We install standby generators of up to 550 kVA at cold stores, clinics and pumping stations, and buy in the changeover equipment. We want our own wall-mounted automatic transfer switch panel, which moves a building between mains and generator.

1. Duty: 800 A, 400 V, 50 Hz, three phases with switched neutral. It has a stable off position, and the two sources must never be joined.
2. It works unattended: it watches both sources, starts the generator, transfers, returns and lets the engine cool. From the order to arrival on the other source takes at most 4 s.
3. It withstands 13 kA for 1 s, as transfer equipment to IEC 60947-6-1.
4. One person can operate it with all supplies dead, with at most 200 N at the hand. The motor can't start meanwhile. The off position takes a padlock.
5. Room on the wall: 800 wide, 1200 high, 500 deep over everything, door shut. Four M10 wall bolts are tightened from outside.
6. At most 125 kg packed, and liftable by sling.
7. Plant rooms up to 40 °C; IP54 with the door shut.
8. Cables come from below, through entries drilled on site. Source lugs take one M12 bolt a pole, load lugs two M12 bolts 40 mm apart, earth lugs M10.
9. With the door open and supplies live, power parts can't be touched from the front. Control fuses (10 x 38, on 35 mm rail) can be changed without removing any guard.
10. It feeds the engine's 230 V heater, up to 800 W, and an isolated supply for its battery charger, up to 40 VA.
11. 500 a year, at a works cost of at most €4,000.

Our own shop cuts, folds, welds, paints and machines metal, and assembles and wires. Regular suppliers do plastics and rubber moulding, castings, forgings, pressings, extrusions, springs, heat treatment, plating, circuit boards and catalogue electrical parts.

---

**What 800 A and a fault ask for**

Continuous current sets the copper, and fault current sets the supports. The 13 kA asked comes with a peak of 26 kA. Between bars 65 mm apart the peak gives 2 x 10⁻⁷ x 26,000² / 0.065 = 2.1 kN per metre. The other hard case is a dead site at night: everything the motor does, a hand must also do.

**Two switches behind one another**

Two interlocked contactors would be simple, but their coils must stay energised and let go in a voltage dip. Two motorised circuit breakers stay put, but we would pay for tripping units that the upstream breakers already have. I choose two four-pole knife switches with one mechanism and one motor, which also serves the cost limit. The price is that each source needs its own upstream breaker.

Side by side, eight poles at 65 mm with mechanism, motor and end covers make 709 mm. With the 151 mm that I keep beside the switch for wiring and fixings, that is 860 mm, over the limit of 800. So the decks stand one behind the other, 104 mm apart, and the switch is 449 wide, 156 high and 240 deep.

**A pole that is used eight times**

Each pole has a rotor with two copper blades, which grip a fixed knife at either end. The blades are 26 x 4.76 mm each. At their pin hole they leave 196 mm², or 4.1 A/mm². Both carry current the same way, so a fault pulls them onto the knife. The pole opens at both ends, each into a chute of five steel plates that split the arc.

The shells are glass-filled flame-retardant nylon. The rotors are BMC, a thermoset that doesn't soften round hot contacts. Eight poles a panel, with equal shells and rotors, make 4,000 a year, which carries the moulds.

**Contacts that don't wait for the hand**

Slow hands draw long arcs, so a spring throws each deck. Its 3.6 mm wire gives 35 N/mm. It is fitted 13.5 mm short of its free length, and the cam lifts it 12 more: 476 to 900 N, and 8.3 J. The contacts rub with about 16 x 60 N x 0.15 x 0.039 m = 5.6 N m. Even over the full 60° that takes only 5.9 J. The crank turns 100° and the rotor 60°; with 40° of free play, the cam passes its tip before the closing blades touch, and when the opening ones have hardly moved.

**One slide that cannot close both**

Two drives with an interlock rod would need a second motor, and the rod could be adjusted wrongly. Instead one slide moves 31.4 mm up or down from off. Each crank's pin runs in an L-shaped track of the slide. The short leg turns the crank. The long leg runs along the travel and holds the other crank open. The slide and its rack are case-hardened. The slide runs on four needle rollers in milled, hardened tracks.

**Motor in, motor out**

The slide needs about 1 kN while a spring is wound. At the drive wheel's pin, 24.5 mm out, that is 24.5 N m; I expect up to 31 with friction. A bought 120 W worm gearmotor gives 8.5 N m, and 20 at peak. A 54:18 gear pair, with 5% lost in the teeth, makes that about 24 and 57 N m at the wheel. One turn is one step, so source to source takes 2 x 360 / 270 = 2.7 s.

A worm doesn't turn backward, so a permanent gear train would lock the handle. The wheel therefore slides 5.5 mm together with its axle: a solenoid across the motor's leads pushes its pin into the slide, and a spring withdraws it when the supply goes. The handle's pinion has a 20 mm pitch radius, so 1 kN asks 20 N m, or 118 N at 170 mm. With friction I expect up to 165 N.

A fitted handle presses a switch that cuts the motor's relay. The padlock hasp does the same, and comes out only at off, where its teeth block both decks.

**Copper that doubles as a radiator**

Bridges join the decks at the top, and load bars run down behind the switch, so all cables meet the panel low down. The bars are 41.3 x 12.7 mm: 1.6 A/mm² in the full section and 2.4 beside a bolt hole. Half the thickness would double their heat. They stand 23.7 mm apart, and each load bar is held by a cast epoxy post.

I estimate 220 W lost at full load. Front, sides and roof offer 1.64 m²; at 5.5 W/m²K they alone would settle about 24 K above the room. Four filtered vents, two low and two high, help.

**A cabinet under 125 kg**

Back and sides are one folded sheet of 1.9 mm steel, with roof and floor welded in. In 3.04 mm sheet, body and door would gain about 23 kg and break the mass limit. Wall lugs stand outside the sides, so their bolts are reached with the door shut. Two side lugs take the sling. A plain gland plate closes the floor and is drilled on site.

A clear 3 mm polycarbonate guard stands in front of the power parts, and the control fuses lie above it. A steel guard would hide the front deck's contacts, which can be seen through its windows.

If the guard ended 101 mm above the sill, a hand could reach in under it. The cables don't need that room, as they rise behind it. So it ends 3 mm above the sill, with its edge folded back to stiffen it. That leaves a way in of 19 mm, too little for a hand, and the lowest bar ends 246 mm higher. The door's earth lead runs in front of the guard.

Kept beside the switch, the handle would need a notch in the guard. That notch would let a hand through on the left, and end 15 mm beside the stud of the mains neutral, whose tip lies 29 mm behind the guard. So the handle is clipped on the guard's top, and a closed window frees only its socket, the selector and the hasp. The window ends 67 mm above that stud. The gap behind it is 12 mm, and a test finger can turn at most its outer 60 mm into that. The price is that the motor unit's own small fuse, reached from below, needs both supplies off and the guard removed.

**Control without mains**

The controller in the door runs from the generator's 12 V battery. A relay with its coil on the generator feeds the motor from there whenever the generator runs, and otherwise from the mains. Separate load-side fuses feed the heater (4 A) and a 50 VA isolating transformer for the charger.

**How it is made at 500 a year**

Plates, levers and brackets are cut by laser and folded where needed; 500 panels don't repay press tools for them. Small repeated pieces such as the 80 arc plates in each panel are stamped. Guide pins, shafts and gears are turned, and the gears hobbed. Motor, solenoid, relays, fuse holders, ducts, bearings, dowel pins and fasteners are bought.

**Order of assembly**

Weld and coat body and door. Build rotors, chutes and contacts into their shells. Cage each snap spring with a screw in its plunger, stack the mechanism between its plates, then remove those screws. Add the motor drive and thread the poles on four sleeved tie rods, with the switch at off. Fit bars, switch and controls to the mounting plate, wire it, and lift it into the body. Hang and connect the door, test, and fit the guard.

**Check against the brief**

1. Duty: copper sized for 800 A, temperature rise to be tested. Off position and interlock: met, by the slide's tracks.
2. Unattended working: to be tested. Transfer: 2.7 s by calculation, to be timed.
3. Fault withstand and IEC 60947-6-1: to be tested, at 13 kA.
4. Hand force: estimated at up to 165 N at 170 mm, but 200 at 140 mm, the middle of a full grip. That leaves no margin, so the 185 mm lever has to grow, then to be tested. Motor lockout and padlock: met, by the handle's switch and the hasp.
5. Room: met, at 684 of 800 over the wall lugs, 1055 of 1200 over the lifting lugs and 421 of 500 from wall to the controller's keys. Wall bolts: met.
6. Mass: the panel's 110 kg leave 15 for packing, which isn't in the model yet and has to be weighed. Sling: met, as 125 kg on legs at 45° bends each lug to 71 MPa, of 235.
7. IP54 and 40 °C: to be tested.
8. Cables: met, with one M12 bolt a source pole, two 40 mm apart a load pole, and M10 on the earth bar.
9. Touch: to be tested. By the distances above, neither the window nor the way in below lets a finger reach a power part. A test finger has to show it there, and also beside the guard's top, where 26 mm stay open to each wall, 105 mm from the nearest bar. Fuses: met for the nine on the rail. The motor unit's own stays open: it must move there too, or the buyer be asked.
10. Heater and charger: they take 3.5 of the fuse's 4 A, and 40 of 50 VA. At about 64 °C inside both ratings fall, so the derating has to be worked out before release.
11. Cost: not costed; the parts list has to be priced. One motor and mechanism, equal poles and laser-cut plates serve it.

Two more weak spots remain. A warm solenoid on low voltage may give only 10 N against the spring's 9. Friction can eat that 1 N, so it needs a stronger solenoid or a softer spring. And if the supply fails while a spring is being wound, friction holds the pin in until the handle eases the slide onward. The instruction label must say so, and a trial confirm it.

design.py (build123d, millimetres) builds the pieces and their assembly, and ends with product, the parts list, where each made piece names the folder of its shop programs. Its other words: bodies: what moves as one, the first standing still; joins: how the copies of a body hold; joints: a tree, each at 0 in the pose drawn; stops: copies that meet at the end of a range; couples: gears, screws, belts and cables; followers: pushed along until they touch; springs: their two ends; order: each copy with the way it comes from, and how far; show: about six seconds of the product at work; stands: false if it is held, hung or bolted down; mounted: what a wall, door or bench holds; window: a spring in windows of both bodies; pushed: stays until it is moved on; yearly: how many are made in a year; spec: the ratings, loads, sizes and flows of such a product; drives: what moves each axis; tools: tool points with their payload; unit: two parts of one bought reducer or screw; harnesses: wires and cables with their ends, holds and runs, cut to length. Part 1 of 6:

FILE: design.py
from functools import cache
from math import acos, asin, cos, degrees, pi, radians, sin, sqrt, tan

from build123d import *


# Stock sheet by gauge, and plate and bar by the inch
INCH = 25.4
GA22, GA16, GA14, GA13, GA11 = 0.76, 1.52, 1.9, 2.28, 3.04
PLATE_3_16, PLATE_1_4, PLATE_5_16 = 4.76, 6.35, 7.94
DRAFT, SHUT_OFF, EDGE, BACKLASH = 0.5, 3, 0.3, 0.12

# Fasteners by thread: pitch, clearance hole, across flats, bolt head, nut, washer, pan head
PITCH = {3: 0.5, 4: 0.7, 5: 0.8, 6: 1, 8: 1.25, 10: 1.5, 12: 1.75, 22: 1.5}
CLEAR = {3: 3.4, 4: 4.5, 5: 5.5, 6: 6.6, 8: 9, 10: 11, 12: 13.5}
FLATS = {4: 7, 5: 8, 6: 10, 8: 13, 10: 16, 12: 18, 22: 27}
HEAD = {4: 2.8, 6: 4, 8: 5.3, 10: 6.4, 12: 7.5}
NUT = {5: 4.7, 6: 5.2, 8: 6.8, 10: 8.4, 12: 10.8, 22: 5}
WASHER = {5: (5.3, 10, 1), 6: (6.4, 12, 1.6), 8: (8.4, 16, 1.6), 10: (10.5, 20, 2)}
STUD_FLANGE, STUD_FLANGE_T = {5: 6.5, 6: 7.5, 8: 9}, 0.8
COUNTERSINK = 2.24 * 4  # ISO 10642 M4
TOOTHED_WASHER = {4: (4.3, 8, 0.5), 5: (5.3, 10, 0.6), 6: (6.4, 11, 0.7), 8: (8.4, 15, 0.8)}
WIDE_WASHER, CONICAL_WASHER = {5: (5.3, 15, 1.2), 6: (6.4, 18, 1.6)}, (29, 3)
CLINCH, NYLON_RING = {4: (5.4, 7.9, 2), 5: (6.4, 8.7, 2), 6: (8.7, 11, 4), 8: (10.5, 12.7, 5.5)}, {6: (9.4, 7), 10: (15, 11.4)}  # hole, body, height; across, top
E_CLIP, CLIP_PLAY = {6: (12, 0.7), 8: (16, 1)}, 0.05  # DIN 6799 by its groove: across, thick
PAN = {2.2: (4.2, 1.83), 2.9: (5.5, 2.4), 3: (5.6, 2.4), 3.5: (6.6, 2.9), 3.9: (7.4, 3.24), 4: (8, 3.1), 4.8: (9.1, 3.98), 5: (9.5, 3.7), 6: (12, 4.6)}

# Cabinet: y = 0 is the front flange, BASE the underside
WIDTH, HEIGHT, DEPTH = 600, 1000, 380
FRAME, SILL, LIP = 24, 19, 14
BODY_T, GASKET_T, GASKET_FREE = GA14, 2, 3  # the gland plate's foam as fitted, and as cut
BASE = PAN[4.8][1] + TOOTHED_WASHER[5][2] + BODY_T + GASKET_T
MIDDLE = BASE + HEIGHT / 2
WALL_X, BACK_Y, OPENING_X = WIDTH / 2 - BODY_T, DEPTH - BODY_T, WIDTH / 2 - FRAME
WALL_LUG, WALL_FIXINGS = (100, 40, CLEAR[10]), (322, 440)  # long, wide, hole; the installer's M10 bolts stand clear of the sides
LIFTING_LUG, LIFTING_AT = (100, 50, 22), (200, BASE + HEIGHT + 22)  # over the centre of mass
GLAND_Y, GLAND_OPENING, GLAND_PLATE = 211, (514, 250), (570, 310)
GLAND_SCREWS = [(x, y) for x in (-92, 92) for y in (-143, 143)] + [(x, y) for x in (-274, 274) for y in (-133, 0, 133)]
BODY_EARTHS = [(y, BASE + 62) for y in (14, 280)]  # for the bonds to the door, in front of the guard, and to the earth bar
LUG_SEAT, LUG_T = STUD_FLANGE_T + TOOTHED_WASHER[6][2] + NUT[6], 1
CONDUIT_D, CONDUIT_L, CONDUIT_RISE, CONDUIT_FALL = 34.8, 440, 30, 20  # it arches from the side wall down into the door's duct
CONDUIT_AT, CONDUIT_AXIS, CONDUIT_FIXING, CONDUIT_FOOT = (292, BASE + 742), 22, 19, 2

# Vents
VENT_Y, VENT_Z = 182, (-350, 350)
VENT_HOLE, VENT_DEPTH, VENT_FLANGE, VENT_WALL = 125, 19, 146, 2
VENT_HALF, VENT_SLITS = VENT_HOLE / 2 - 0.3, 28
TONGUE_W, TONGUE_ROOT, TONGUE_TIP, TONGUE_REACH = 24, -14, -BODY_T - 0.5, VENT_HOLE / 2 + 1  # the gasket takes up what paint and sheet leave of the 0.5
VENT_FLANGE_T, GRILLE_H, LOUVRES, LOUVRE_PITCH = 3.2, 10, 9, 12.5
GRILLE_HALF, HOOK_W, HOOK_H, HOOK_REACH = VENT_FLANGE / 2 + 0.2, 20, 1.5, 0.8
HOOK_SLOPE, GRILLE_KEY, PRY_NOTCH = 0.7, (40, VENT_FLANGE / 2), (-24, 16, 2.5)  # the notch: place, wide, high
MAT, MAT_T = 119.5, 20
VENT_SEAL, VENT_GASKET_W, VENT_GASKET_T, VENT_GROOVE = 135, 4.5, 3, 2.1

# Door, sized as it stands when shut
DOOR_W, DOOR_H, DOOR_Y, DOOR_EDGE_Y = 596, 996, -20, -4
DOOR_IN = DOOR_Y + GA14
DOOR_ANGLE, DOOR_SWING = 105, 128
HINGE_X, HINGE_Y, HINGE_T = 291, -10.5, 3.1
HINGE_FOOT = OPENING_X + BODY_T - HINGE_X
HINGES = [(-400, -1), (0, 1), (400, 1)]  # height from the middle, and the side on which the door's knuckle lies
KNUCKLE_D, KNUCKLE_L, HINGE_PIN_D, HINGE_SCREWS, HINGE_SCREW_Y = 9, 32, 4, (-9, 9), -7.5
LEAF_BORE, KNUCKLE_BORE, PIN_SHANK, PIN_LAND, PIN_TAIL = 3.98, 4.1, 3.9, 3, 205  # the pin slips in, and only its land is tapped home, with the tail out of the door's sweep
HINGE_PIN_R, HINGE_PIN_LINE = 8.5, [(0, 2 * KNUCKLE_L + 5), (0, -7), (10, -14)]
SEAL_W, SEAL_T = 11, 6
LOCK_X, LOCK_Z, LOCK_D, LOCK_FLATS, LOCK_SQUARE = -255, (-300, 200), 22, 20, 8
CAM_Y, CAM_HALF, CAM_REACH, CAM_RAMP, RAMP_ANGLE = BODY_T, 10, 36, 2, 30
DOOR_EARTH = (255, -455)
DOOR_DUCT = (-150, 212, 240)  # from x, to x, height from the middle

# Controller in the door
CONTROLLER_Z, BEZEL, BEZEL_DEPTH, CONTROLLER_HOLE = 372, (270, 184), 14, (210, 150)
CASE, CASE_DEPTH, CASE_WALL = (222, 162), 33, 2
CLAMPS = [(x, z) for x in (-119, 119) for z in (-46, 46)]
CLAMP_H, CLAMP_FOOT = 36, 3
BEZEL_WALL, BEZEL_SEAL, BEZEL_GASKET_W, BEZEL_GASKET_T = 2.5, (256, 170), 7, 3
WELL_FLOOR = 14
CONTROL_BOARD, BOARD_T, BOARD_Y = (204, 144), 1.6, -16
BOARD_SCREWS = [(x, z) for x in (-95, -16, 95) for z in (-64, 64)] + [(x, -12) for x in (-48, 48)]
DISPLAY, DISPLAY_Z, DISPLAY_WINDOW = (93, 58), 26, (72, 40)
KEYS, KEY_D, KEY_COLLAR, TACT_H = [(x, -42) for x in (-64, -32, 0, 32, 64)], 16, 24, 5
CONTROLLER_PLUGS = [(0, 60, 3), (-50, -60, 9), (35, -60, 15)]  # x, z, poles; the sensing plug uses every other pole

# Mounting plate, risers and guard
PLATE_W, PLATE_H, PLATE_Y = 545, 950, 359
PLATE_FLANGE = 18  # both long edges are folded back, to 1 short of the wall
PLATE_BACK = PLATE_Y + GA11
PLATE_SPACER = (STUD_FLANGE[8] + 0.5, 5 / 8 * INCH, BACK_Y - PLATE_BACK)  # bore, outside, length
PLATE_STUDS = [(x, MIDDLE + z) for x in (-253, 253) for z in (-466, 466)]
SPARE_HOLES = [(-146, 647, 13), (-196, 559, 9), (-251, 593, 4), (-248, 94, 6), (-117, 256, 4.5), (-156, 236, 3.2), (-108, 236, 3.2)]
SLING_HOLES, FRAME_EARTH = [(x, BASE + z) for x in (-215, 215) for z in (305, 947)], (-185, BASE + 370)
FOOT_X, FOOT_Z, FOOT_L, RISER_W = 228, 98, 222, 34
GUARD_W, GUARD_T, GUARD_Y, GUARD_BOTTOM, GUARD_TOP, GUARD_RETURN = 545, 3, 17, BASE + 22, BASE + 708, 283  # from just above the sill; its top reaches in under the lower duct
GUARD_TONGUES, GUARD_TONGUE, GUARD_SLOT = (-150, 150), (60, 70), (66, 5)  # wide, long; wide, high: the top's rear edge rests in two slots of the mounting plate
GUARD_WINDOW, GUARD_LIP = (-220, -37, BASE + 432, BASE + 505), 25  # the window frees the handle's socket, the selector and the hasp; the lip stiffens the lower edge
GUARD_SCREW_X, GUARD_SCREW_Z = 252, (BASE + 140, BASE + 616)
BRACKET_Y, BRACKET_H, BRACKET_END, BRACKET_LEG, BRACKET_STUD = GUARD_Y + GUARD_T, 32, 236, 36, 22

# Switch: x of its modules from left to right, y of its face, rotor axes and back
AXIS_Z = BASE + 464
POLE_PITCH, POLES, END_T, MOTOR_W = 65, 4, 12, 100
POLES_X = -48
MECH_X = POLES_X - POLE_PITCH / 2
MOTOR_X1 = POLES_X - POLE_PITCH
MOTOR_X0 = MOTOR_X1 - MOTOR_W
POLES_X1 = POLES_X + POLES * POLE_PITCH
POLE_X = [POLES_X + (k + 0.5) * POLE_PITCH for k in range(POLES)]
FACE_Y, COVER_T, DECK, SWITCH_BACK = 32, 3, 104, 272
MID_Y = FACE_Y + COVER_T + DECK
DECK_Y = (MID_Y - DECK / 2, MID_Y + DECK / 2)
FRONT, REAR = FACE_Y - MID_Y, SWITCH_BACK - MID_Y
HALF_H, FLAT_H, SLOPE = 78, 63, 3
HOUSING_WALL = 2.5

# Pole, about its rotor's axis
SHELL_WALL = 3
SHELL_FLOOR = POLE_PITCH / 2 - SHELL_WALL
POLE_RODS, ROD_CHANNEL = [(-39, -48), (39, 48)], 9
ROD_SLEEVE = (6.2, 8, POLES * POLE_PITCH - 0.3)  # bore, outside, length: it insulates a tie rod, and lines the shells up
SHELL_PEGS, SHELL_PEG = [(-38, -65), (38, 65)], (3, 4)
TIE_RODS = [(y - MID_Y + u, z) for y in DECK_Y for u, z in POLE_RODS]
WINDOW, LINER_WALL, LINER_DEPTH, PANE_T = (42, 57), 1.5, 15, 2
PANE, PANE_Y = (2 * SHELL_FLOOR - 1.6, 51.6), COVER_T + SHELL_WALL + 0.3
DRUM_D, DRUM_EDGE, JOURNAL_D, PEG_D, PEG_R, PEG_L, STOP_ANGLE = 54, 0.5, 44, 9, 16, 10, 8
ROTOR_SWING, ROTOR_HALF, DRUM_HALF, PEG_SPAN, LUG_R, STOP_H = 60, POLE_PITCH / 2 - 0.1, SHELL_FLOOR - 0.25, 30, 31.5, 12
STOP_RIB, CUSHION, CUSHION_END, GLUE_GAP = (29, 32), (27.5, 33.5), 15, 0.05  # radii of a rib and of the rubber round it; degrees of rubber at each end
BLADE_X, BLADE_R, BLADE_W, BLADE_GAP, BLADE_PIN, BLADE_PIN_SEAT, BLADE_PIN_L = 4, 46, 26, 6.3, 5.2, 5, 26
LEAF_L, LEAF_W, LEAF_H, LEAF_TOP, LEAF_R, LEAF_FREE = 46, 20, 2.2, 16, 6, 4.5  # each leg is bent LEAF_FREE degrees further than it sits
TAB_W, TAB_NECK, TAB_ROOT, TAB_END, TAB_HOLE = 40, 30, 52, 125, 105  # one M12 bolt for cable lugs, 20 from the end
SENSING_HOLE = (11, 87.5)  # M4 in a source's terminal, clear of the bolt's washer
KNIFE_TIP, KNIFE_TOP, KNIFE_FRONT, KNIFE_BACK = 32, 70, -12, 24
KNIFE_EDGE, BEVEL, BEVEL_ANGLE = [(5.5, KNIFE_TIP), (-15.5, 44)], 0.8, 15  # it leans as far as the open blades, whose tips so leave it last
CHUTE_LEAN, RUNNER_L = 35, 16  # the chute is turned about the axis, into the way of the blades' tips
ARC_PLATES, ARC_NOTCH = [4.5 * k for k in range(-2, 3)], (20, BLADE_R + 1, BLADE_R + 7)  # the notch: wide, shoulder, apex
CHUTE_W, CHEEK, CHEEK_T, TENONS, TENON_W = 40, (-12, 12, 39, 62), 1.5, (45, 56), 5
GAS_SLOTS = (-38.5, -30.5, -22.5)
COVER_BACK, COVER_HOOK, COVER_BARB_W = COVER_T + SLOPE - 0.2, COVER_T + DECK / 2 + GAS_SLOTS[0] - 1.4, 6

# Clear barrier between the two sources' terminals, about the switch's axis
BARRIER_T, BARRIER_Z, BARRIER_SCREWS, TAP_WAY = 2, (-135, -70), [(y, -68) for y in (-26, -12)], 31  # the taps' wires pass TAP_WAY beside a pole's middle

# Mechanism, about the handle's axis, midway between the decks
LEFT_PLATE = -POLE_PITCH / 2
SLIDE_ROOM, CRANK_ROOM = 5.5, 39
MID_PLATE = LEFT_PLATE + GA11 + SLIDE_ROOM
RIGHT_PLATE = MID_PLATE + GA11 + CRANK_ROOM
SLIDE_X = LEFT_PLATE + GA11 + (SLIDE_ROOM - PLATE_3_16) / 2
CRANK_X = RIGHT_PLATE - CRANK_ROOM / 2
PLATE_HALF, PLATE_FRONT, PLATE_REAR, PLATE_TAB_Y, PLATE_TABS = 74.5, -94, 118, -100.5, (50, 58)
FRONT_POSTS, REAR_POSTS, MOTOR_POSTS = ([(y, -z), (y, z)] for y, z in ((-64, 68), (105, 65), (-34, 65)))
EARTH_EAR, EARTH_EAR_W = (74, -91), 24  # of the left plate, for the frame's bond
RACK_MODULE, HANDLE_TEETH, RACK_Y, RACK_W = 2, 20, -94.5, INCH / 2
HANDLE_R, HANDLE_SWING = RACK_MODULE * HANDLE_TEETH / 2, 90
RACK_TEETH, RACK_BACK = 12, SLIDE_X + PLATE_3_16 + HANDLE_R
RACK_L = RACK_TEETH * pi * RACK_MODULE
STROKE = HANDLE_R * radians(HANDLE_SWING)
PIN_D, PIN_SEAT, TRACK_W, LOCKING_W = 8, 7.98, 8.4, 9
DOWELS = {"Crank": 18, "Roller": 16, "Wheel": 20, "Plunger": 45, "Buffer": 45}
GUIDE_PINS, GUIDE_PIN_L, GUIDE_PLAY, OVERRUN = [(16, -31), (-16, 31)], 26, 0.2, 0.6
CRANK_REST, CRANK_SWING, DEAD_CENTRE = 60, 100, 56  # the dead centre counts from open
CRANK_R = STROKE / (sin(radians(CRANK_REST)) + sin(radians(CRANK_SWING - CRANK_REST)))
ARM_T, ARM_W, ARM_HORN = PLATE_5_16, 18, 26  # the horn runs so many degrees ahead of the pin
BUFFER_BORE, BUFFER_D, BUFFER_W, BUFFER_R = 7.8, 16, 8, 32
SHAFT_D, SHAFT_HEX, SHAFT_FLATS, TIGHT = 12, 5 / 8 * INCH, 9, 0.04
FRONT_JOURNAL, BUSH_WALL, BUSH_FLANGE, BUSH_L = 16, 1, 4, 4
BUSH_D = SHAFT_D + 2 * BUSH_WALL
CRANK_HALF = CRANK_ROOM / 2 - 1.2
SLEEVE, ARM_SLEEVE_L, CAM_SLEEVE_L = (18.5, 7 / 8 * INCH), CRANK_HALF - ARM_T - PLATE_1_4 / 2, CRANK_HALF - PLATE_1_4 / 2  # bore, outside; they keep the cam under its roller
DISC_X, DISC_D, DISC_NOTCH = 21.8, 58, (4.5, 8)  # the notch: deep, wide
CRANK_ENDS = (0.2 - CRANK_ROOM / 2 - GA11, DISC_X - CRANK_X + PLATE_1_4)
ROLLER_R, LIFT, NOSE_TIP, FLANKS, CRANK_HUB = 28, 12, 1.5, (38, 20), 26  # the radii of the flanks that throw a deck open, and shut
ROLLER_D, ROLLER_W, ROLLER_BORE, ROLLER_PLAY = 16, 8, 11.98, 0.2
NEEDLE_CUP = (PIN_D + 0.04, 12, ROLLER_W)  # HK 0808
ROLLER_CLIP, ROLLER_CLIP_AT = 6, PLATE_3_16 / 2 + ROLLER_PLAY + ROLLER_W + 0.1  # its groove, from the guide pin's middle
SPRING_LINE, PLUNGER_D, PLUNGER_PIN, PLUNGER_HEAD, SEAT_R, SEAT_TENON = -25, 18, 14, 21, 117, 12
CAGE_THREAD, CAGE_DRAW = 26, 2  # M6 in the stem's end, and how far past its fitted length a screw there can draw the spring
SPRING_D, SPRING_WIRE, SPRING_COILS, SPRING_FREE = 20, 3.6, 11, 81.5  # 475 N as fitted, 900 N on the cam's tip, 8 J; drawn as a tube
BLOCK_Y, BLOCK_H, BLOCK_THREAD, BLOCK_SCREWS = (-81, -81 + 9 / 16 * INCH), 7 / 4 * INCH, 12, [(-73.5, z) for z in (-16, 16)]
SOCKET_SQUARE, SHAFT_SQUARE, SQUARE_L, SOCKET_L, SOCKET_D, SOCKET_FLOOR, SOCKET_THREAD, SOCKET_GAP = 12, 12, 7.5, 26, 35, 10, 12, 0.3
FACE_SCREWS = [(x, z) for x in (-27, 27) for z in (-69, 69)]
FACE_STEP, FACE_TAB = 7, 12

# Padlock hasp in the face's slot, and the switch that feels the handle
HASP_X, HASP_T, HASP_TRAVEL, HASP_PROUD, SHACKLE_HOLE = 21.6, PLATE_3_16, 7, 4.5, 6.5
HASP_FOOT, HASP_BACK, HASP_TOP = 30, 40.5, 46
HASP_GUIDE, HASP_GUIDES = (12, 6), [(y - 3, 0) for y in (0, DECK)]
HASP_SPRING_D, HASP_SPRING_WIRE, HASP_SPRING_COILS, HASP_SPRING_FREE, HASP_SPRING_FITTED, HASP_SPRING_AT = 5, 0.55, 14, 27, 21, (-12, 18)  # 4.5 to 10 N
HASP_SWITCH_Y = -80
FEELER_X, FEELER, FEELER_BODY, FEELER_EAR = -19.9, (2.5, 9, 4), (-6.5, 2.5, -6, 6), 1.5  # the feeler: across, stands out, travel
FEELER_SCREWS = [(-2.5, z) for z in (-9.5, 9.5)]

# Lost motion between the handle's shaft and its pinion, measured back from the face
HANDLE_PLAY = 25  # either way: past the dead centre the pinion runs up to 48 degrees ahead of the hand
DRIVER_D, DRIVER_FLATS, DRIVER_CORNER, DRIVER_ENDS, DOG_D = 22, 13, 3, (7, BLOCK_Y[0] - FRONT - 0.2), 28
DOG_ENDS = (DRIVER_ENDS[0] + 0.1, RACK_Y - FRONT)
PINION_STEPS = [(FRONT_JOURNAL, COVER_T + 1.2), (22, DRIVER_ENDS[0] - 1.4), (DOG_D, DRIVER_ENDS[0]), (DRIVER_D - 0.1, DRIVER_ENDS[1]), (SHAFT_D - 0.05, BLOCK_Y[0] - FRONT + 14)]
CENTRING_WIRE, CENTRING_R, CENTRING_PITCH, CENTRING_BEND, CENTRING_TIP, CENTRING_FREE = 1.4, 15.7, 1.75, 2.5, 3, 40  # 0.13 N m as fitted

# Motor drive, in the mechanism's frame
WHEEL_Y, WHEEL_PIN_R = 81, 24.5
# Between the slide's teeth the pin leaves 17.3 of free run; the snap throws the slide 14.8 on closing and 16.6 at most on opening
TOOTH_W, TOOTH_TIP, TOOTH_ANGLE = 4.8, 1.5, 1.5  # wide on the wheel's axis, reach beyond it, flanks
GEAR_MODULE, WHEEL_TEETH, PINION_TEETH, GEAR_W, PINION_WAY = 1.5, 54, 18, 12, 135
PINION_W, PINION_PHASE = GEAR_W + 1, PINION_WAY + 180 / PINION_TEETH
BEARING = (12, 28, 8)  # 6001
WHEEL_X, WHEEL_L, BEARINGS_L, GEAR_ROOM = LEFT_PLATE - 1, 22, 18, 29  # the wheel's face when it is coupled
MOTOR_FACE = LEFT_PLATE - GEAR_ROOM
MOTOR_PLATE = MOTOR_FACE - PLATE_3_16
MOTOR_SHAFT_D, MOTOR_NECK, MOTOR_SCREW_R, PINION_TIGHT = 10, (20, 18), INCH, 0.02
WORM_AT, WORM_RATIO, WORM_D, ARMATURE_D, MOTOR_D, MOTOR_END, ARMATURE_END = (-26, -33), 25, 14, 6, 63, -104, -100
PINION_KEY_W, PINION_KEY_L, KEY_FLOOR, KEYWAY_TOP = 3, 10, MOTOR_SHAFT_D / 2 - 1.8, MOTOR_SHAFT_D / 2 + 1.4  # DIN 6885 A
PILLAR_L = MOTOR_W - GEAR_ROOM - PLATE_3_16
FOOT_BOLTS = [(116, z) for z in (-45, 45)]
RELAY_BOARD_X, RELAY_BOARD_Y, RELAY_BOARD, STANDOFF_L, SHELF_H = -166, 59, (84, 146), 25, 102
RELAY_BOARD_SCREWS = [(x, z) for x in (-32, 22) for z in (-42, 42)]
MOTOR_PLUG, POSITION_PLUG, SELECTOR_PLUG = (36.5, -4), (37, 26), (35, 56)  # on the relay board, by the open end
HASP_PLUG, HANDLE_PLUG = (-36, 54), (-28, 24)
MOTOR_FUSE, FUSE_WINDOW = (34, -47), 14  # the fuse's cap looks out through the housing's floor
SPACER_BORE, SPACER_D, BEARING_SPACER, PILLAR_HEX, PILLAR_THREAD = 6.1, INCH / 2, (12.1, 5 / 8 * INCH, 2), 7 / 16 * INCH, 16
LONG_SPACER_D = 7 / 16 * INCH  # the stem of plunger II and its caging screw pass the upper front one
WHEEL_HUB, WHEEL_BORE, BEARING_SEAT = 38, 25, BEARING[1] - 0.02  # 28 N7

# Coupling, along the wheel's axis from the back of the motor plate. A solenoid across the motor's leads pushes the wheel's pin
# between the slide's teeth, and a spring draws it out whenever the motor has no supply
COUPLING_TRAVEL = 5.5
WHEEL_OUT = WHEEL_X - COUPLING_TRAVEL - MOTOR_PLATE
BARREL_D, BARREL_L, BARREL_NOSE, BARREL_SCREW_R, BARREL_THREAD = 1.5 * INCH, 35, (18, 8.5), 14.5, 13
AXLE_BORE, SPRING_BORE, HEAD_BORE = (15, -4), (18.5, -14), (20, -26)  # in the barrel: across, rear end
BREATHER_D, BREATHERS = 2.5, [(0, (AXLE_BORE[1] + SPRING_BORE[1]) / 2), (0, HEAD_BORE[1])]  # downward, from the rooms before and behind the axle's head
AXLE_PLAY, AXLE_HEAD_L, AXLE_TIP, AXLE_CLIP = 0.04, 5, 3, 8
AXLE_HEAD = SPRING_BORE[1] - COUPLING_TRAVEL
AXLE_END = AXLE_HEAD - AXLE_HEAD_L
AXLE_STEPS = [(HEAD_BORE[0] - AXLE_PLAY, AXLE_HEAD), (AXLE_BORE[0] - AXLE_PLAY, WHEEL_OUT - BEARINGS_L), (BEARING[0], WHEEL_OUT + AXLE_TIP)]
RELEASE_D, RELEASE_WIRE, RELEASE_COILS, RELEASE_FREE, RELEASE_FITTED = 18, 1.1, 4, 22, AXLE_BORE[1] - AXLE_HEAD  # 5 to 9 N
SOLENOID_D, SOLENOID_L, SOLENOID_NOSE, SOLENOID_STROKE = 38, 36, (22, 7), 6
SOLENOID_ROD, SOLENOID_CORE = 6, (16, -33.5, -14)  # the core: across, from, to

# Microswitches for I, II and the pin wheel's rest
MICRO, MICRO_EAR, MICRO_SCREWS, MICRO_PRESS = (18.5, 11, 5.3), 3.3, [(-6.5, -4), (6.5, -4)], 1.2
MICRO_PLUNGER = (2, 2, 1.6)  # across, stands out, travel; it switches within 0.6
END_PRESS, PARK_SPACER = 1, (3.2, 6, 4)  # the rollers run across the buttons of I and II, and press them so far
HUB_FLAT = WHEEL_HUB / 2 - MICRO_PRESS - 0.2

# Fittings on the switch
MOTOR_PLUGS = [(-145, 1, 5), (-172, -1, 3), (-146, -1, 4)]  # x, top or bottom, poles
PLUG_PITCH, PLUG_Y, PLUG_MOUTH = 5.08, RELAY_BOARD_Y + 4.3, RELAY_BOARD[1] / 2 + 1.5
SELECTOR_X, SELECTOR_Z, SELECTOR_HOLE, SELECTOR_TRAVEL = -202, 14, (13, 35), 11
SELECTOR_TICKS = [(SELECTOR_X + 13, SELECTOR_Z + z) for z in (-13, 13)]  # for hand and motor
HANDLE_L, HUB_L, LEVER_W, LEVER_T, CLIP_T = 185, 46, 22, 12, 2.5
HANDLE_AT = (-218, 45, GUARD_TOP + CLIP_T)  # it lies on the guard's top, beside the door's duct, and slides out forward
SPINDLE_FOOT, SPINDLE_L, SPINDLE_KEY, SPINDLE_BOSS = 4, 31, 10, 23
CLIP_Y, CLIP_SCREWS = 95, [(-20, 17), (28, -17)]
CLIP_TOP, CLIP_BARB, SPARE_FUSES = CLIP_T + LEVER_T + 0.2, 24, [(31.5, 6), (41.5, 6)]
CLIP_REACH, DETENT = 2.2, 0.8  # a rib on each jaw sits in a notch of the lever, and lets it go at a pull of about 30 N
SPARE_FUSE_SEAT = (5.4, -34, -55)  # for a fuse 5 x 20: across, mouth, floor
AUX_SCREWS = (-10, 10)
AUX_R, AUX_PLUNGER, AUX_CAM_T, AUX_LOBE = 16.5, (4, 9.5, 4), 2, 3.6

# Bars
BAR_W, BAR_T, BAR_EDGE = 13 / 8 * INCH, INCH / 2, 4
BRIDGE_TOP, BAR_END = 152, 20
INSULATOR_H, INSULATOR_Z, INSULATOR_D, INSULATOR_NECK, INSULATOR_HEX = 60, -92, 40, 28, (36, 10)
INSERT_HEX, INSERT_L, INSERT_THREAD, INSERT_GROOVE = 5 / 8 * INCH, 25, 20, (13.5, 15, 19)  # the groove: across, from, to
LOAD_HOLES = (-176, -136)  # bar end 40: holes 13.5, 20 from the end and 40 apart
SENSE_Y, BAR_R = 32, 1.5 * BAR_T
BRIDGE_LEG, LOAD_LEG = (DECK - PLATE_5_16 - BAR_T) / 2, PLATE_Y - INSULATOR_H - BAR_T / 2 - MID_Y
BRIDGE_LINE = [(-BRIDGE_LEG, TAB_HOLE - BAR_END), (-BRIDGE_LEG, BRIDGE_TOP - BAR_T / 2), (BRIDGE_LEG, BRIDGE_TOP - BAR_T / 2), (BRIDGE_LEG, TAB_HOLE - BAR_END)]
LOAD_LINE = [(LOAD_LEG, LOAD_HOLES[0] - BAR_END), (LOAD_LEG, BRIDGE_TOP + BAR_T / 2), (-BAR_END, BRIDGE_TOP + BAR_T / 2)]
EARTH_X, EARTH_Z, EARTH_L, EARTH_W, EARTH_SPACER = 252, BASE + 135, 180, 1.5 * INCH, (8.4, 3 / 4 * INCH, 30)
EARTH_Y = PLATE_Y - EARTH_SPACER[2] - PLATE_1_4
EARTH_FIXINGS, EARTH_BOLTS, EARTH_SCREWS = (-81, 78), (-52, -9, 34), [(x, 61) for x in (-7, 9)]  # three lugs 42 wide lie side by side

# Controls
CONTROL_Y, CONTROL_Z, CONTROL_H, CONTROL_W = 332, BASE + 829, 218, 494
CONTROL_SCREWS = [(x, CONTROL_Z + z) for x in (-257, 257) for z in (-98, 70)]
RAIL_Z, RAIL_X, RAIL_SCREWS, RAIL_H, RAIL_T = BASE + 825, (-240, 222), (-224, -10, 204), 7.5, 1
RAIL_Y = CONTROL_Y - RAIL_H
FUSE_W, TERMINAL_W, STOP_W = 17.5, 8.2, 8
FUSE_X = [-64 + k * FUSE_W for k in range(9)]
FUSE_D, FUSE_L, FUSE_CAP, FUSE_Z = 10.3, 38, 10, 46  # IEC 60269-2, 10 x 38
CARRIER_W, CARRIER_PIVOT, CARRIER_PIN, CARRIER_SWING = 15.4, (-12, FUSE_Z), 3, 45
TERMINAL_X = [-112.3] + [-94 + k * TERMINAL_W for k in range(2)] + [152 + k * TERMINAL_W for k in range(8)]
STOP_X = (-103, -77.2, 89.5, 143.7, 217.7)
RELAY_X, CONTACTOR_X = -126, 117
DUCT_WALL, DUCT_PITCH, DUCT_SLOT = 1.5, 20, 8
DUCTS = {  # length, width, height, middle of the floor, upright
    "Top": (492, 40, 60, (-3, CONTROL_Y, BASE + 913), False),
    "Lower": (492, 40, 60, (-3, CONTROL_Y, BASE + 738), False),
    "Link": (132, 25, 60, (236, CONTROL_Y, BASE + 825.5), True),
    "Side": (440, 25, 80, (262, PLATE_Y, BASE + 495), True),
}
DOOR_DUCT_SIZE, DOOR_DUCT_OFF, DUCT_OFF = (DOOR_DUCT[1] - DOOR_DUCT[0], 40, 60), 5, 4  # the door's duct and the upright ones are fixed off their middle
DUCT_GAPS = {"Top": [(233, -1)], "Lower": [(233, 1)], "Side": [(-190, 1), (-150, 1), (170, 1)], "Door": [(170, -1), (30, -1), (-70, -1)]}
LABEL_T = 0.2
CROSSING_Z = AXIS_Z - 123  # where wires pass under the riser

# Isolating transformer, 230/230 V 50 VA, on a square stack of EI 75
TRANSFORMER_AT, TRANSFORMER_FOOT = (-231, PLATE_Y, BASE + 654), (76, 82)
TRANSFORMER_SCREWS = [(x, z) for x in (-28, 32) for z in (-33, 33)]
TRANSFORMER_BLOCK_W, TRANSFORMER_PITCH = 17.5, 7.5
TRANSFORMER_WAYS = [k * TRANSFORMER_BLOCK_W + s * TRANSFORMER_PITCH / 2 for k in (-1, 0, 1) for s in (-1, 1)]
CORE_W = 75
CORE_TONGUE, CORE_YOKE, CORE_WINDOW = CORE_W / 3, CORE_W / 6, CORE_W / 2
BOBBIN_L, BOBBIN_W, BOBBIN_X, BOBBIN_TUBE = CORE_WINDOW - 0.3, 2 * CORE_TONGUE - 0.6, (-26, 35), CORE_TONGUE + 3
BOBBIN_FLANGE, BOBBIN_BARRIER, BOBBIN_PEG, BOBBIN_PEGS = 1.4, 1.6, (2.5, 5), [(-20, s * TRANSFORMER_BLOCK_W) for s in (-1, 1)]
# Over their tape the windings lie 3.3 from the outer legs; creepage is 4.4 to the core and 7.6 between them
WINDING_W, WINDING_H = BOBBIN_W - 6, (BOBBIN_L - BOBBIN_BARRIER) / 2 - BOBBIN_FLANGE
CUT_OUT, CUT_OUT_Y = (13, 7, 3.6), -6
CHAMBERS = (BOBBIN_FLANGE, BOBBIN_FLANGE + WINDING_H + BOBBIN_BARRIER)
TRANSFORMER_MOUTH, TRANSFORMER_TAG_X = (-35, 12), -31

X, Y, Z = Vector(1, 0, 0), Vector(0, 1, 0), Vector(0, 0, 1)


# ---------------------------------------------------------------- sketches and features


def on_circle(r, angle, about=(0, 0)):
    return about[0] + r * cos(radians(angle)), about[1] + r * sin(radians(angle))


def apex(a, from_a, b, from_b, side):
    """The point at these distances from a and b: left of the way from a to b if side is 1, right of it if -1."""
    way = Vector(b) - Vector(a)
    turn = degrees(acos((from_a ** 2 + way.length ** 2 - from_b ** 2) / (2 * from_a * way.length)))
    return tuple(Vector(a) + way.normalized().rotate(Axis.Z, side * turn) * from_a)[:2]


def symmetric(points):
    """The right half of an outline, and its mirror image."""
    return points + [(-p[0], *p[1:]) for p in reversed(points)]


def outline(points):
    """A closed sketch through (a, b) or (a, b, corner radius)."""
    with BuildSketch() as sketch:
        with BuildLine():
            Polyline([p[:2] for p in points], close=True)
        make_face()
        for p in points:
            if len(p) > 2 and p[2]:
                fillet(sketch.vertices().sort_by_distance((*p[:2], 0))[0], p[2])
    return sketch.sketch


def rect(a0, a1, b0, b1, r=0):
    return rects(abs(a1 - a0), abs(b1 - b0), [((a0 + a1) / 2, (b0 + b1) / 2)], r)


def rects(w, h, places=((0, 0),), r=0):
    with BuildSketch() as sketch:
        with Locations(*places):
            RectangleRounded(w, h, r) if r else Rectangle(w, h)
    return sketch.sketch


def circles(d, places=((0, 0),)):
    with BuildSketch() as sketch:
        with Locations(*places):
            Circle(d / 2)
    return sketch.sketch


def hexagon(flats):
    with BuildSketch() as sketch:
        RegularPolygon(flats / 2, 6, major_radius=False)
    return sketch.sketch


def slot(start, end, w):
    with BuildSketch() as sketch:
        SlotCenterPoint(((start[0] + end[0]) / 2, (start[1] + end[1]) / 2), end, w)
    return sketch.sketch


def arc_slot(r, start, end, w, about=(0, 0)):
    with BuildSketch() as sketch:
        with BuildLine(mode=Mode.PRIVATE):
            arc = CenterArc(about, r, start, end - start)
        SlotArc(arc.edge(), w)
    return sketch.sketch


def sector(r0, r1, start, end):
    return (circles(2 * r1) - circles(2 * r0)) & outline([(0, 0), *(on_circle(2 * r1, turn) for turn in (start, (start + end) / 2, end))])


def folded(points, t, r=None):
    """The section of a bent sheet. The points follow one face, and the metal lies to their right; r is the inner radius."""
    r, line = r or t, [Vector(*p) for p in points]
    ways = [(b - a).normalized() for a, b in zip(line, line[1:])]
    face, back = [], []
    for p, before, after in zip(line, ways[:1] + ways, ways + ways[-1:]):
        turn = before.cross(after).Z
        q = p + (before + after).cross(Z) * (t / (1 + before.dot(after)))
        radii = (0, 0) if abs(turn) < 1e-6 else (r, r + t) if turn > 0 else (r + t, r)
        face.append((p.X, p.Y, radii[0]))
        back.append((q.X, q.Y, radii[1]))
    return outline(face + back[::-1])


def gear(module, teeth, first=0):
    """Involute teeth of 20 degrees; the first points along the angle first."""
    pitch = module * teeth / 2
    base, tip, root = pitch * cos(radians(20)), pitch + module, pitch - 1.25 * module
    involute = lambda r: degrees(tan(acos(base / r)) - acos(base / r))
    half = lambda r: 90 / teeth - degrees(BACKLASH / 2 / pitch) + involute(pitch) - involute(max(r, base))
    radii = [max(base, root) + (tip - max(base, root)) * k / 4 for k in range(5)]
    with BuildLine() as tooth:
        for side in (-1, 1):
            Spline([on_circle(r, side * half(r)) for r in radii])
            if root < base:
                Line(on_circle(root, side * half(root)), on_circle(base, side * half(base)))
        ThreePointArc(on_circle(tip, -half(tip)), (tip, 0), on_circle(tip, half(tip)))
        ThreePointArc(on_circle(root, half(root)), on_circle(root, 180 / teeth), on_circle(root, 360 / teeth - half(root)))
    with BuildSketch() as sketch:
        make_face([edge.rotate(Axis.Z, first + k * 360 / teeth) for edge in tooth.edges() for k in range(teeth)])
    return sketch.sketch


def pad(sketch, axis, start, end, draft=0, mode=Mode.ADD):
    """Extrudes a sketch along X (drawn in y, z), Y (x, z) or Z (x, y); with draft it narrows toward the end."""
    plane = Plane.YZ.offset(start) if axis is X else Plane.XZ.offset(-start) if axis is Y else Plane.XY.offset(start)
    way = axis * (end - start)
    solids = [Solid.extrude(plane * face, way) for face in sketch.faces()]
    if draft:
        solids = [solid.draft(solid.faces() - solid.faces().filter_by(plane), Plane(plane.origin, z_dir=way), draft) for solid in solids]
    add(solids, mode=mode)


def pocket(sketch, axis, start, end, draft=0):
    pad(sketch, axis, start, end, draft, Mode.SUBTRACT)


def round_roots(axis, level, r):
    """Rounds the roots of the walls, ribs and bosses that stand on a floor."""
    fillet(edges().filter_by_position(Axis((0, 0, 0), axis), level - 0.01, level + 0.01), r)


def turned(points, mode=Mode.ADD):
    """Revolves a profile of (radius, z) about Z."""
    revolve(Plane.XZ * outline(points), Axis.Z, mode=mode)


def stepped(steps, start=0, edge=0.5):
    """Turns a shaft along Z from (diameter, z where it ends), with both ends chamfered."""
    points, z = [], start
    for d, end in steps:
        points += [(d / 2, z), (d / 2, end)]
        z = end
    first, last = points[0][0], points[-1][0]
    turned([(0, start), (first - edge, start), (first, start + edge), *points[1:-1], (last, z - edge), (last - edge, z), (0, z)])


def seat(at, way, across=None):
    """The place of a piece whose z points along way, and its x along across."""
    return Plane(origin=at, x_dir=across or (Y if abs(way.X) > 0.9 else X), z_dir=way).location


# Places that follow from the mechanism's sizes, as (y, z)
CRANK_AT = (-DECK / 2, 0)
DRIVE_PIN_AT = on_circle(CRANK_R, CRANK_REST)
CRANK_HOLES = [CRANK_AT, (DECK / 2, 0)]
NOSE_CENTRE = (ROLLER_R + LIFT - ROLLER_D / 2 - NOSE_TIP, 0)
FLANK_CENTRES = [apex(NOSE_CENTRE, r - NOSE_TIP, on_circle(ROLLER_R, rest), r + ROLLER_D / 2, side) for r, rest, side in zip(FLANKS, (-DEAD_CENTRE, CRANK_SWING - DEAD_CENTRE), (-1, 1))]
BUFFERS = [apex((0, 0), BUFFER_R, on_circle(CRANK_R, end), (ARM_W + BUFFER_D) / 2, side) for end, side in ((CRANK_REST, 1), (CRANK_REST - CRANK_SWING - ARM_HORN, -1))]
PLUNGER_ENDS, PLUNGER_STEM, FORK = (-7, SEAT_R - ROLLER_R + PLATE_1_4 - CAGE_DRAW), SHAFT_D - 0.1, (ROLLER_W + 0.3, ROLLER_D / 2 + 1)
SPRING_FITTED = SEAT_R - ROLLER_R - PLUNGER_HEAD
CENTRING_LEG = (DRIVER_FLATS + CENTRING_WIRE) / 2
CENTRING_LAP = degrees(asin((CENTRING_LEG - CENTRING_BEND) / (CENTRING_R - CENTRING_BEND)))
CENTRING_WRAP = 2 * (360 + CENTRING_LAP)
CENTRING_RISE = CENTRING_PITCH * CENTRING_WRAP / 360
CENTRING_KNEE = (CENTRING_R - CENTRING_BEND) * cos(radians(CENTRING_LAP))
PINION_AT = on_circle(GEAR_MODULE * (WHEEL_TEETH + PINION_TEETH) / 2, PINION_WAY, (WHEEL_Y, 0))
END_SWITCH_AT = (GUIDE_PINS[0][0] - ROLLER_D / 2 + END_PRESS - MICRO_PLUNGER[1], GUIDE_PINS[0][1] - STROKE)
PARK_SWITCH_AT = (WHEEL_Y, MICRO_PRESS - MICRO_PLUNGER[1] - WHEEL_HUB / 2)
HASP_SWITCH_AT = (HASP_SWITCH_Y, HASP_BACK - MICRO_PRESS + MICRO_PLUNGER[1])
MICRO_BUTTON = seat((0, 0, 3.2), Y)
INSERT_SEATS = [seat((0, 0, 0), Z), seat((0, 0, INSULATOR_H), -Z)]
MOTOR_SCREWS = [on_circle(MOTOR_SCREW_R, PINION_WAY + k * 120, PINION_AT) for k in range(3)]
BARREL_SCREWS = [on_circle(BARREL_SCREW_R, turn) for turn in range(45, 360, 90)]


# ---------------------------------------------------------------- standard parts


def hex_head(d, h):
    r = FLATS[d] / 2
    pad(hexagon(2 * r), Z, 0, h)
    turned([(0, 0), (1.2 * r, 0), (1.2 * r, h - 0.15 * r), (0.97 * r, h), (0, h)], Mode.INTERSECT)


def shank(d, length):
    turned([(0, 0), (d / 2, 0), (d / 2, 0.5 - length), (d / 2 - 0.5, -length), (0, -length)])


def pan_head(d):
    across, h = PAN[d]
    turned([(0, 0), (across / 2, 0), (across / 2, h, 0.55 * h), (0, h)])
    pocket(rects(0.5 * across, 0.12 * across) + rects(0.12 * across, 0.5 * across), Z, h, 0.4 * h)


@cache
def make_hex_bolt(d, length):
    with BuildPart() as part:
        hex_head(d, HEAD[d])
        shank(d, length)
    return part.part


def conical_washer():
    """DIN 6796, captive under a head or nut, and drawn tightened."""
    d, t = CONICAL_WASHER
    turned([(6, 0), (d / 2, 0), (d / 2, t - 0.8), (10.5, t), (6, t)])


@cache
def make_bar_bolt(length, slotted=False):
    top = CONICAL_WASHER[1] + HEAD[12]
    with BuildPart() as part:
        conical_washer()
        add(Pos(0, 0, CONICAL_WASHER[1]) * make_hex_bolt(12, length))
        if slotted:
            pocket(rects(24, 2), Z, top, top - 3)
    return part.part


@cache
def make_bar_nut():
    with BuildPart() as part:
        conical_washer()
        add(Pos(0, 0, CONICAL_WASHER[1]) * make_nut(12))
    return part.part


@cache
def make_cap_screw(d, length):
    with BuildPart() as part:
        pad(circles(1.5 * d + 1), Z, 0, d)
        pocket(hexagon(d - 1), Z, d, d / 2)
        shank(d, length)
    return part.part


@cache
def make_pan_screw(d, length):
    with BuildPart() as part:
        pan_head(d)
        shank(d, length)
    return part.part


@cache
def make_tapping_screw(d, length):
    with BuildPart() as part:
        pan_head(d)
        turned([(0, 0), (d / 2, 0), (d / 2, 0.8 * d - length), (0.1 * d, -length), (0, -length)])
    return part.part


@cache
def make_countersunk_screw(d, length):
    with BuildPart() as part:
        turned([(0, 0), (1.12 * d, 0), (0, -1.12 * d)])
        shank(d, length)
        pocket(hexagon(0.625 * d), Z, 0, -d / 2)
    return part.part


@cache
def make_nut(d):
    with BuildPart() as part:
        hex_head(d, NUT[d])
        Hole(d / 2)
    return part.part


@cache
def make_ring(bore, d, length):
    """Washers, rings and the room of a coil spring."""
    with BuildPart() as part:
        pad(circles(d), Z, 0, length)
        Hole(bore / 2)
    return part.part


@cache
def make_toothed_washer(d):
    """DIN 6797 A, drawn tightened."""
    _, across, t = TOOTHED_WASHER[d]
    with BuildPart() as part:
        add(make_ring(*TOOTHED_WASHER[d]))
        with PolarLocations(across / 2, 8):
            Box(2.2, 1.8, 3 * t, mode=Mode.SUBTRACT)
    return part.part


@cache
def make_e_clip(groove):
    """DIN 6799, open toward x."""
    across, t = E_CLIP[groove]
    with BuildPart() as part:
        add(make_ring(groove, across, t))
        pocket(rect(0, across, -0.43 * groove, 0.43 * groove), Z, 0, t)
    return part.part


def clip_groove(groove, start, way=1):
    pocket(circles(E_CLIP[groove][0]) - circles(groove), Z, start, start + way * (E_CLIP[groove][1] + CLIP_PLAY))


@cache
def make_spacer(bore, d, length):
    with BuildPart() as part:
        stepped([(d, length)], edge=EDGE)
        Hole(bore / 2)
    return part.part


@cache
def make_pin(d, length, start=0):
    """Dowels, studs and threaded rod."""
    with BuildPart() as part:
        stepped([(d, start + length)], start)
    return part.part


@cache
def make_weld_stud(d, length):
    """ISO 13918 PT, with its flange."""
    flange = STUD_FLANGE[d] / 2
    with BuildPart() as part:
        turned([(0, 0), (flange, 0), (flange, STUD_FLANGE_T), (d / 2, STUD_FLANGE_T), (d / 2, length - 0.5), (d / 2 - 0.5, length), (0, length)])
    return part.part


@cache
def make_lock_nut(d):
    across, top = NYLON_RING[d]
    with BuildPart() as part:
        hex_head(d, NUT[d])
        turned([(0, NUT[d]), (across / 2, NUT[d]), (across / 2, top, across / 14), (0, top)])
        Hole(d / 2)
    return part.part


@cache
def make_clinch_nut(d):
    hole, body, height = CLINCH[d]
    with BuildPart() as part:
        turned([(d / 2, -0.9), (hole / 2, -0.9), (hole / 2, 0), (body / 2, 0), (body / 2, height), (d / 2, height)])
    return part.part


@cache
def make_bush(d):
    bore, outside, flange, end = d / 2 + 0.03, d / 2 + BUSH_WALL, d / 2 + BUSH_FLANGE, BUSH_WALL - BUSH_L
    with BuildPart() as part:
        turned([(bore, BUSH_WALL), (flange, BUSH_WALL), (flange, 0), (outside, 0), (outside, end), (bore, end)])
    return part.part


@cache
def make_label(w, h):
    with BuildPart() as part:
        pad(rects(w, h, r=2), Z, 0, LABEL_T)
    return part.part


@cache
def make_button(d, proud, travel):
    """The sprung plunger of a bought switch, which it leaves at z = 0."""
    with BuildPart() as part:
        turned([(0, -2), (d / 2 + 0.4, -2), (d / 2 + 0.4, -1), (d / 2, -1), (d / 2, proud, 0.45 * d), (0, proud)])
    return part.part


def button_room(d, proud, travel):
    with BuildPart(mode=Mode.PRIVATE) as room:
        pad(circles(d + 0.1), Z, 0, -1)
        pad(circles(d + 0.9), Z, -1, -2 - travel)
    return room.part


@cache
def make_microswitch():
    """It lies on z = 0, with its button toward y."""
    length, height, t = MICRO
    with BuildPart() as part:
        pad(rect(-length / 2, length / 2, -height, 0), Z, 0, t)
        pocket(rects(6.2, 8, MICRO_SCREWS), Z, MICRO_EAR, t)
        pocket(circles(3.2, MICRO_SCREWS), Z, 0, t)
        add(MICRO_BUTTON * button_room(*MICRO_PLUNGER), mode=Mode.SUBTRACT)
    return part.part


@cache
def make_header(poles):
    """Board socket of a pluggable terminal; its mouth is at z = 0."""
    with BuildPart() as part:
        pad(rects(poles * PLUG_PITCH + 2, 8.6), Z, 0, -12)
        pocket(rects(poles * PLUG_PITCH, 6.6), Z, 0, -8)
    return part.part


@cache
def make_plug(poles):
    ways = [((k - (poles - 1) / 2) * PLUG_PITCH, 0) for k in range(poles)]
    with BuildPart() as part:
        pad(rects(poles * PLUG_PITCH, 6.6 + TIGHT), Z, 0, -8)
        pad(rects(poles * PLUG_PITCH, 12), Z, 0, 14)
        pocket(rects(3.2, 3.6, ways), Z, 14, 9)
        pocket(circles(3.6, [(x, 9) for x, _ in ways]), Y, -6, -4)
    return part.part

# ---------------------------------------------------------------- cabinet


def make_wrapper():
    """Back and sides, with the front flanges and their lips."""
    lip, top = OPENING_X + BODY_T, HEIGHT / 2
    with BuildPart() as part:
        pad(folded(symmetric([(-lip, -LIP), (-lip, 0), (-WIDTH / 2, 0), (-WIDTH / 2, DEPTH)]), BODY_T), Z, -top, top)
        pocket(rects(2 * (lip + BODY_T), 2 * (SILL - 2 * BODY_T), [(0, -top), (0, top)]), Y, -LIP, BODY_T)
        pocket(rects(VENT_HOLE, VENT_HOLE, [(VENT_Y, z) for z in VENT_Z]), X, -WIDTH / 2, WIDTH / 2)
        pocket(circles(CLEAR[3], [(HINGE_SCREW_Y, z + dz) for z, _ in HINGES for dz in HINGE_SCREWS]), X, OPENING_X, lip)
    return part.part


def end_panel():
    """Floor or roof: a sheet that fits between the walls, with its share of the flange and lip."""
    flange, lip = OPENING_X + 2 * BODY_T, SILL - BODY_T
    pad(folded([(BACK_Y, 0), (0, 0), (0, lip), (-LIP, lip)], BODY_T), X, -flange, flange)
    for side in (-1, 1):
        pocket(rect(side * OPENING_X, side * flange, lip - BODY_T, SILL), Y, -LIP, BODY_T)
        wing = [(flange, 3 * BODY_T), (flange + BODY_T, 3 * BODY_T), (flange + BODY_T, BODY_T), (WALL_X, BODY_T, BODY_T), (WALL_X, BACK_Y, BODY_T), (flange, BACK_Y)]
        pad(outline([(side * p[0], *p[1:]) for p in wing]), Z, 0, BODY_T)


def make_roof():
    with BuildPart() as part:
        end_panel()
    return part.part


def make_floor():
    with BuildPart() as part:
        end_panel()
        pocket(rects(*GLAND_OPENING, [(0, GLAND_Y)], 2), Z, 0, BODY_T)
        pocket(circles(3.8, [(x, GLAND_Y + y) for x, y in GLAND_SCREWS]), Z, 0, BODY_T)
    return part.part


@cache
def make_lug(length, width, hole):
    """Welded flat on the body; its origin is the hole."""
    with BuildPart() as part:
        pad(rect(width / 2 - length, width / 2, -width / 2, width / 2, 10), Z, 0, PLATE_3_16)
        Hole(hole / 2)
    return part.part


def make_gland_plate():
    with BuildPart() as part:
        pad(rects(*GLAND_PLATE, r=6), Z, 0, BODY_T)
        with Locations(*GLAND_SCREWS):
            Hole(CLEAR[5] / 2)
    return part.part


def make_gland_gasket():
    with BuildPart() as part:
        pad(rects(*GLAND_PLATE, r=6) - rects(*GLAND_OPENING, r=2), Z, 0, GASKET_FREE)
        with Locations(*GLAND_SCREWS):
            Hole(CLEAR[5] / 2)
    return part.part


def four_sides(sketch):
    return Sketch() + [Rot(0, 0, turn) * sketch for turn in range(0, 360, 90)]


def vent_seal(width):
    return rects(VENT_SEAL + width, VENT_SEAL + width, r=4 + width / 2) - rects(VENT_SEAL - width, VENT_SEAL - width, r=4 - width / 2)


@cache
def make_vent_gasket():
    with BuildPart() as part:
        pad(vent_seal(VENT_GASKET_W), Z, 0, VENT_GASKET_T)
    return part.part


def tongue_window():
    return rect(VENT_HALF - 4, TONGUE_REACH + 0.6, -TONGUE_W / 2 - 2.5, TONGUE_W / 2 + 2.5)


def vent_slits():
    with BuildPart(mode=Mode.PRIVATE) as slits:
        for s in (-1, 1):
            pad(four_sides(rects(5, 2.3, [(VENT_HALF - 1, s * VENT_SLITS)])), Z, -VENT_DEPTH, 11 - VENT_DEPTH, SHUT_OFF)
            pad(four_sides(rects(5, 8, [(VENT_HALF - 1, s * (VENT_SLITS - 4))])), Z, -VENT_DEPTH, VENT_WALL - VENT_DEPTH, SHUT_OFF)
    return slits.part


@cache
def make_vent_frame():
    """A basket whose four tongues snap behind the side wall; z points outward."""
    floor, grid, lean = VENT_WALL - VENT_DEPTH, 55, tan(radians(1))
    root = rect(VENT_HALF - VENT_WALL + (TONGUE_ROOT - VENT_FLANGE_T) * lean, VENT_HALF + TONGUE_ROOT * lean, -TONGUE_W / 2 - 0.2, TONGUE_W / 2 + 0.2)
    tip = rect(TONGUE_REACH - VENT_WALL, TONGUE_REACH, -TONGUE_W / 2, TONGUE_W / 2)
    slits = [outline([(c, 0), (c + 8, 0), (0, c + 8), (0, c)]) & rect(2, grid, 2, grid) for c in range(8, 95, 13)]
    with BuildPart() as part:
        pad(rects(VENT_FLANGE, VENT_FLANGE, r=3), Z, VENT_FLANGE_T, 0, 1)
        pad(rects(2 * VENT_HALF, 2 * VENT_HALF, r=2), Z, 0, -VENT_DEPTH, 1)
        pocket(rects(2 * (VENT_HALF - VENT_WALL), 2 * (VENT_HALF - VENT_WALL), r=1), Z, VENT_FLANGE_T, floor, 1)
        round_roots(Z, floor, 0.5)
        pocket(four_sides(tongue_window()), Z, VENT_FLANGE_T, TONGUE_ROOT, SHUT_OFF)
        for turn in range(0, 360, 90):
            loft([Rot(0, 0, turn) * Pos(0, 0, z) * section for z, section in ((TONGUE_ROOT, root), (TONGUE_TIP, tip))])
        pocket(four_sides(rects(6, 10, [(VENT_HALF, 0)])), Z, TONGUE_TIP, TONGUE_TIP - 3, 3)
        add(vent_slits(), mode=Mode.SUBTRACT)
        pocket(vent_seal(VENT_GASKET_W + 0.5), Z, 0, VENT_GROOVE, 3)
        pocket(rects(4, HOOK_W + 2, [(side * VENT_FLANGE / 2, 0) for side in (-1, 1)]), Z, 0, HOOK_H, 1)
        pocket(rects(4, 4.4, [GRILLE_KEY]), Z, 0, VENT_FLANGE_T, 1)
        pocket(four_sides(Sketch() + slits - outline([(0, -1.5), (grid, grid - 1.5), (grid, grid + 1.5), (0, 1.5)])), Z, floor, -VENT_DEPTH, 3)
    return part.part
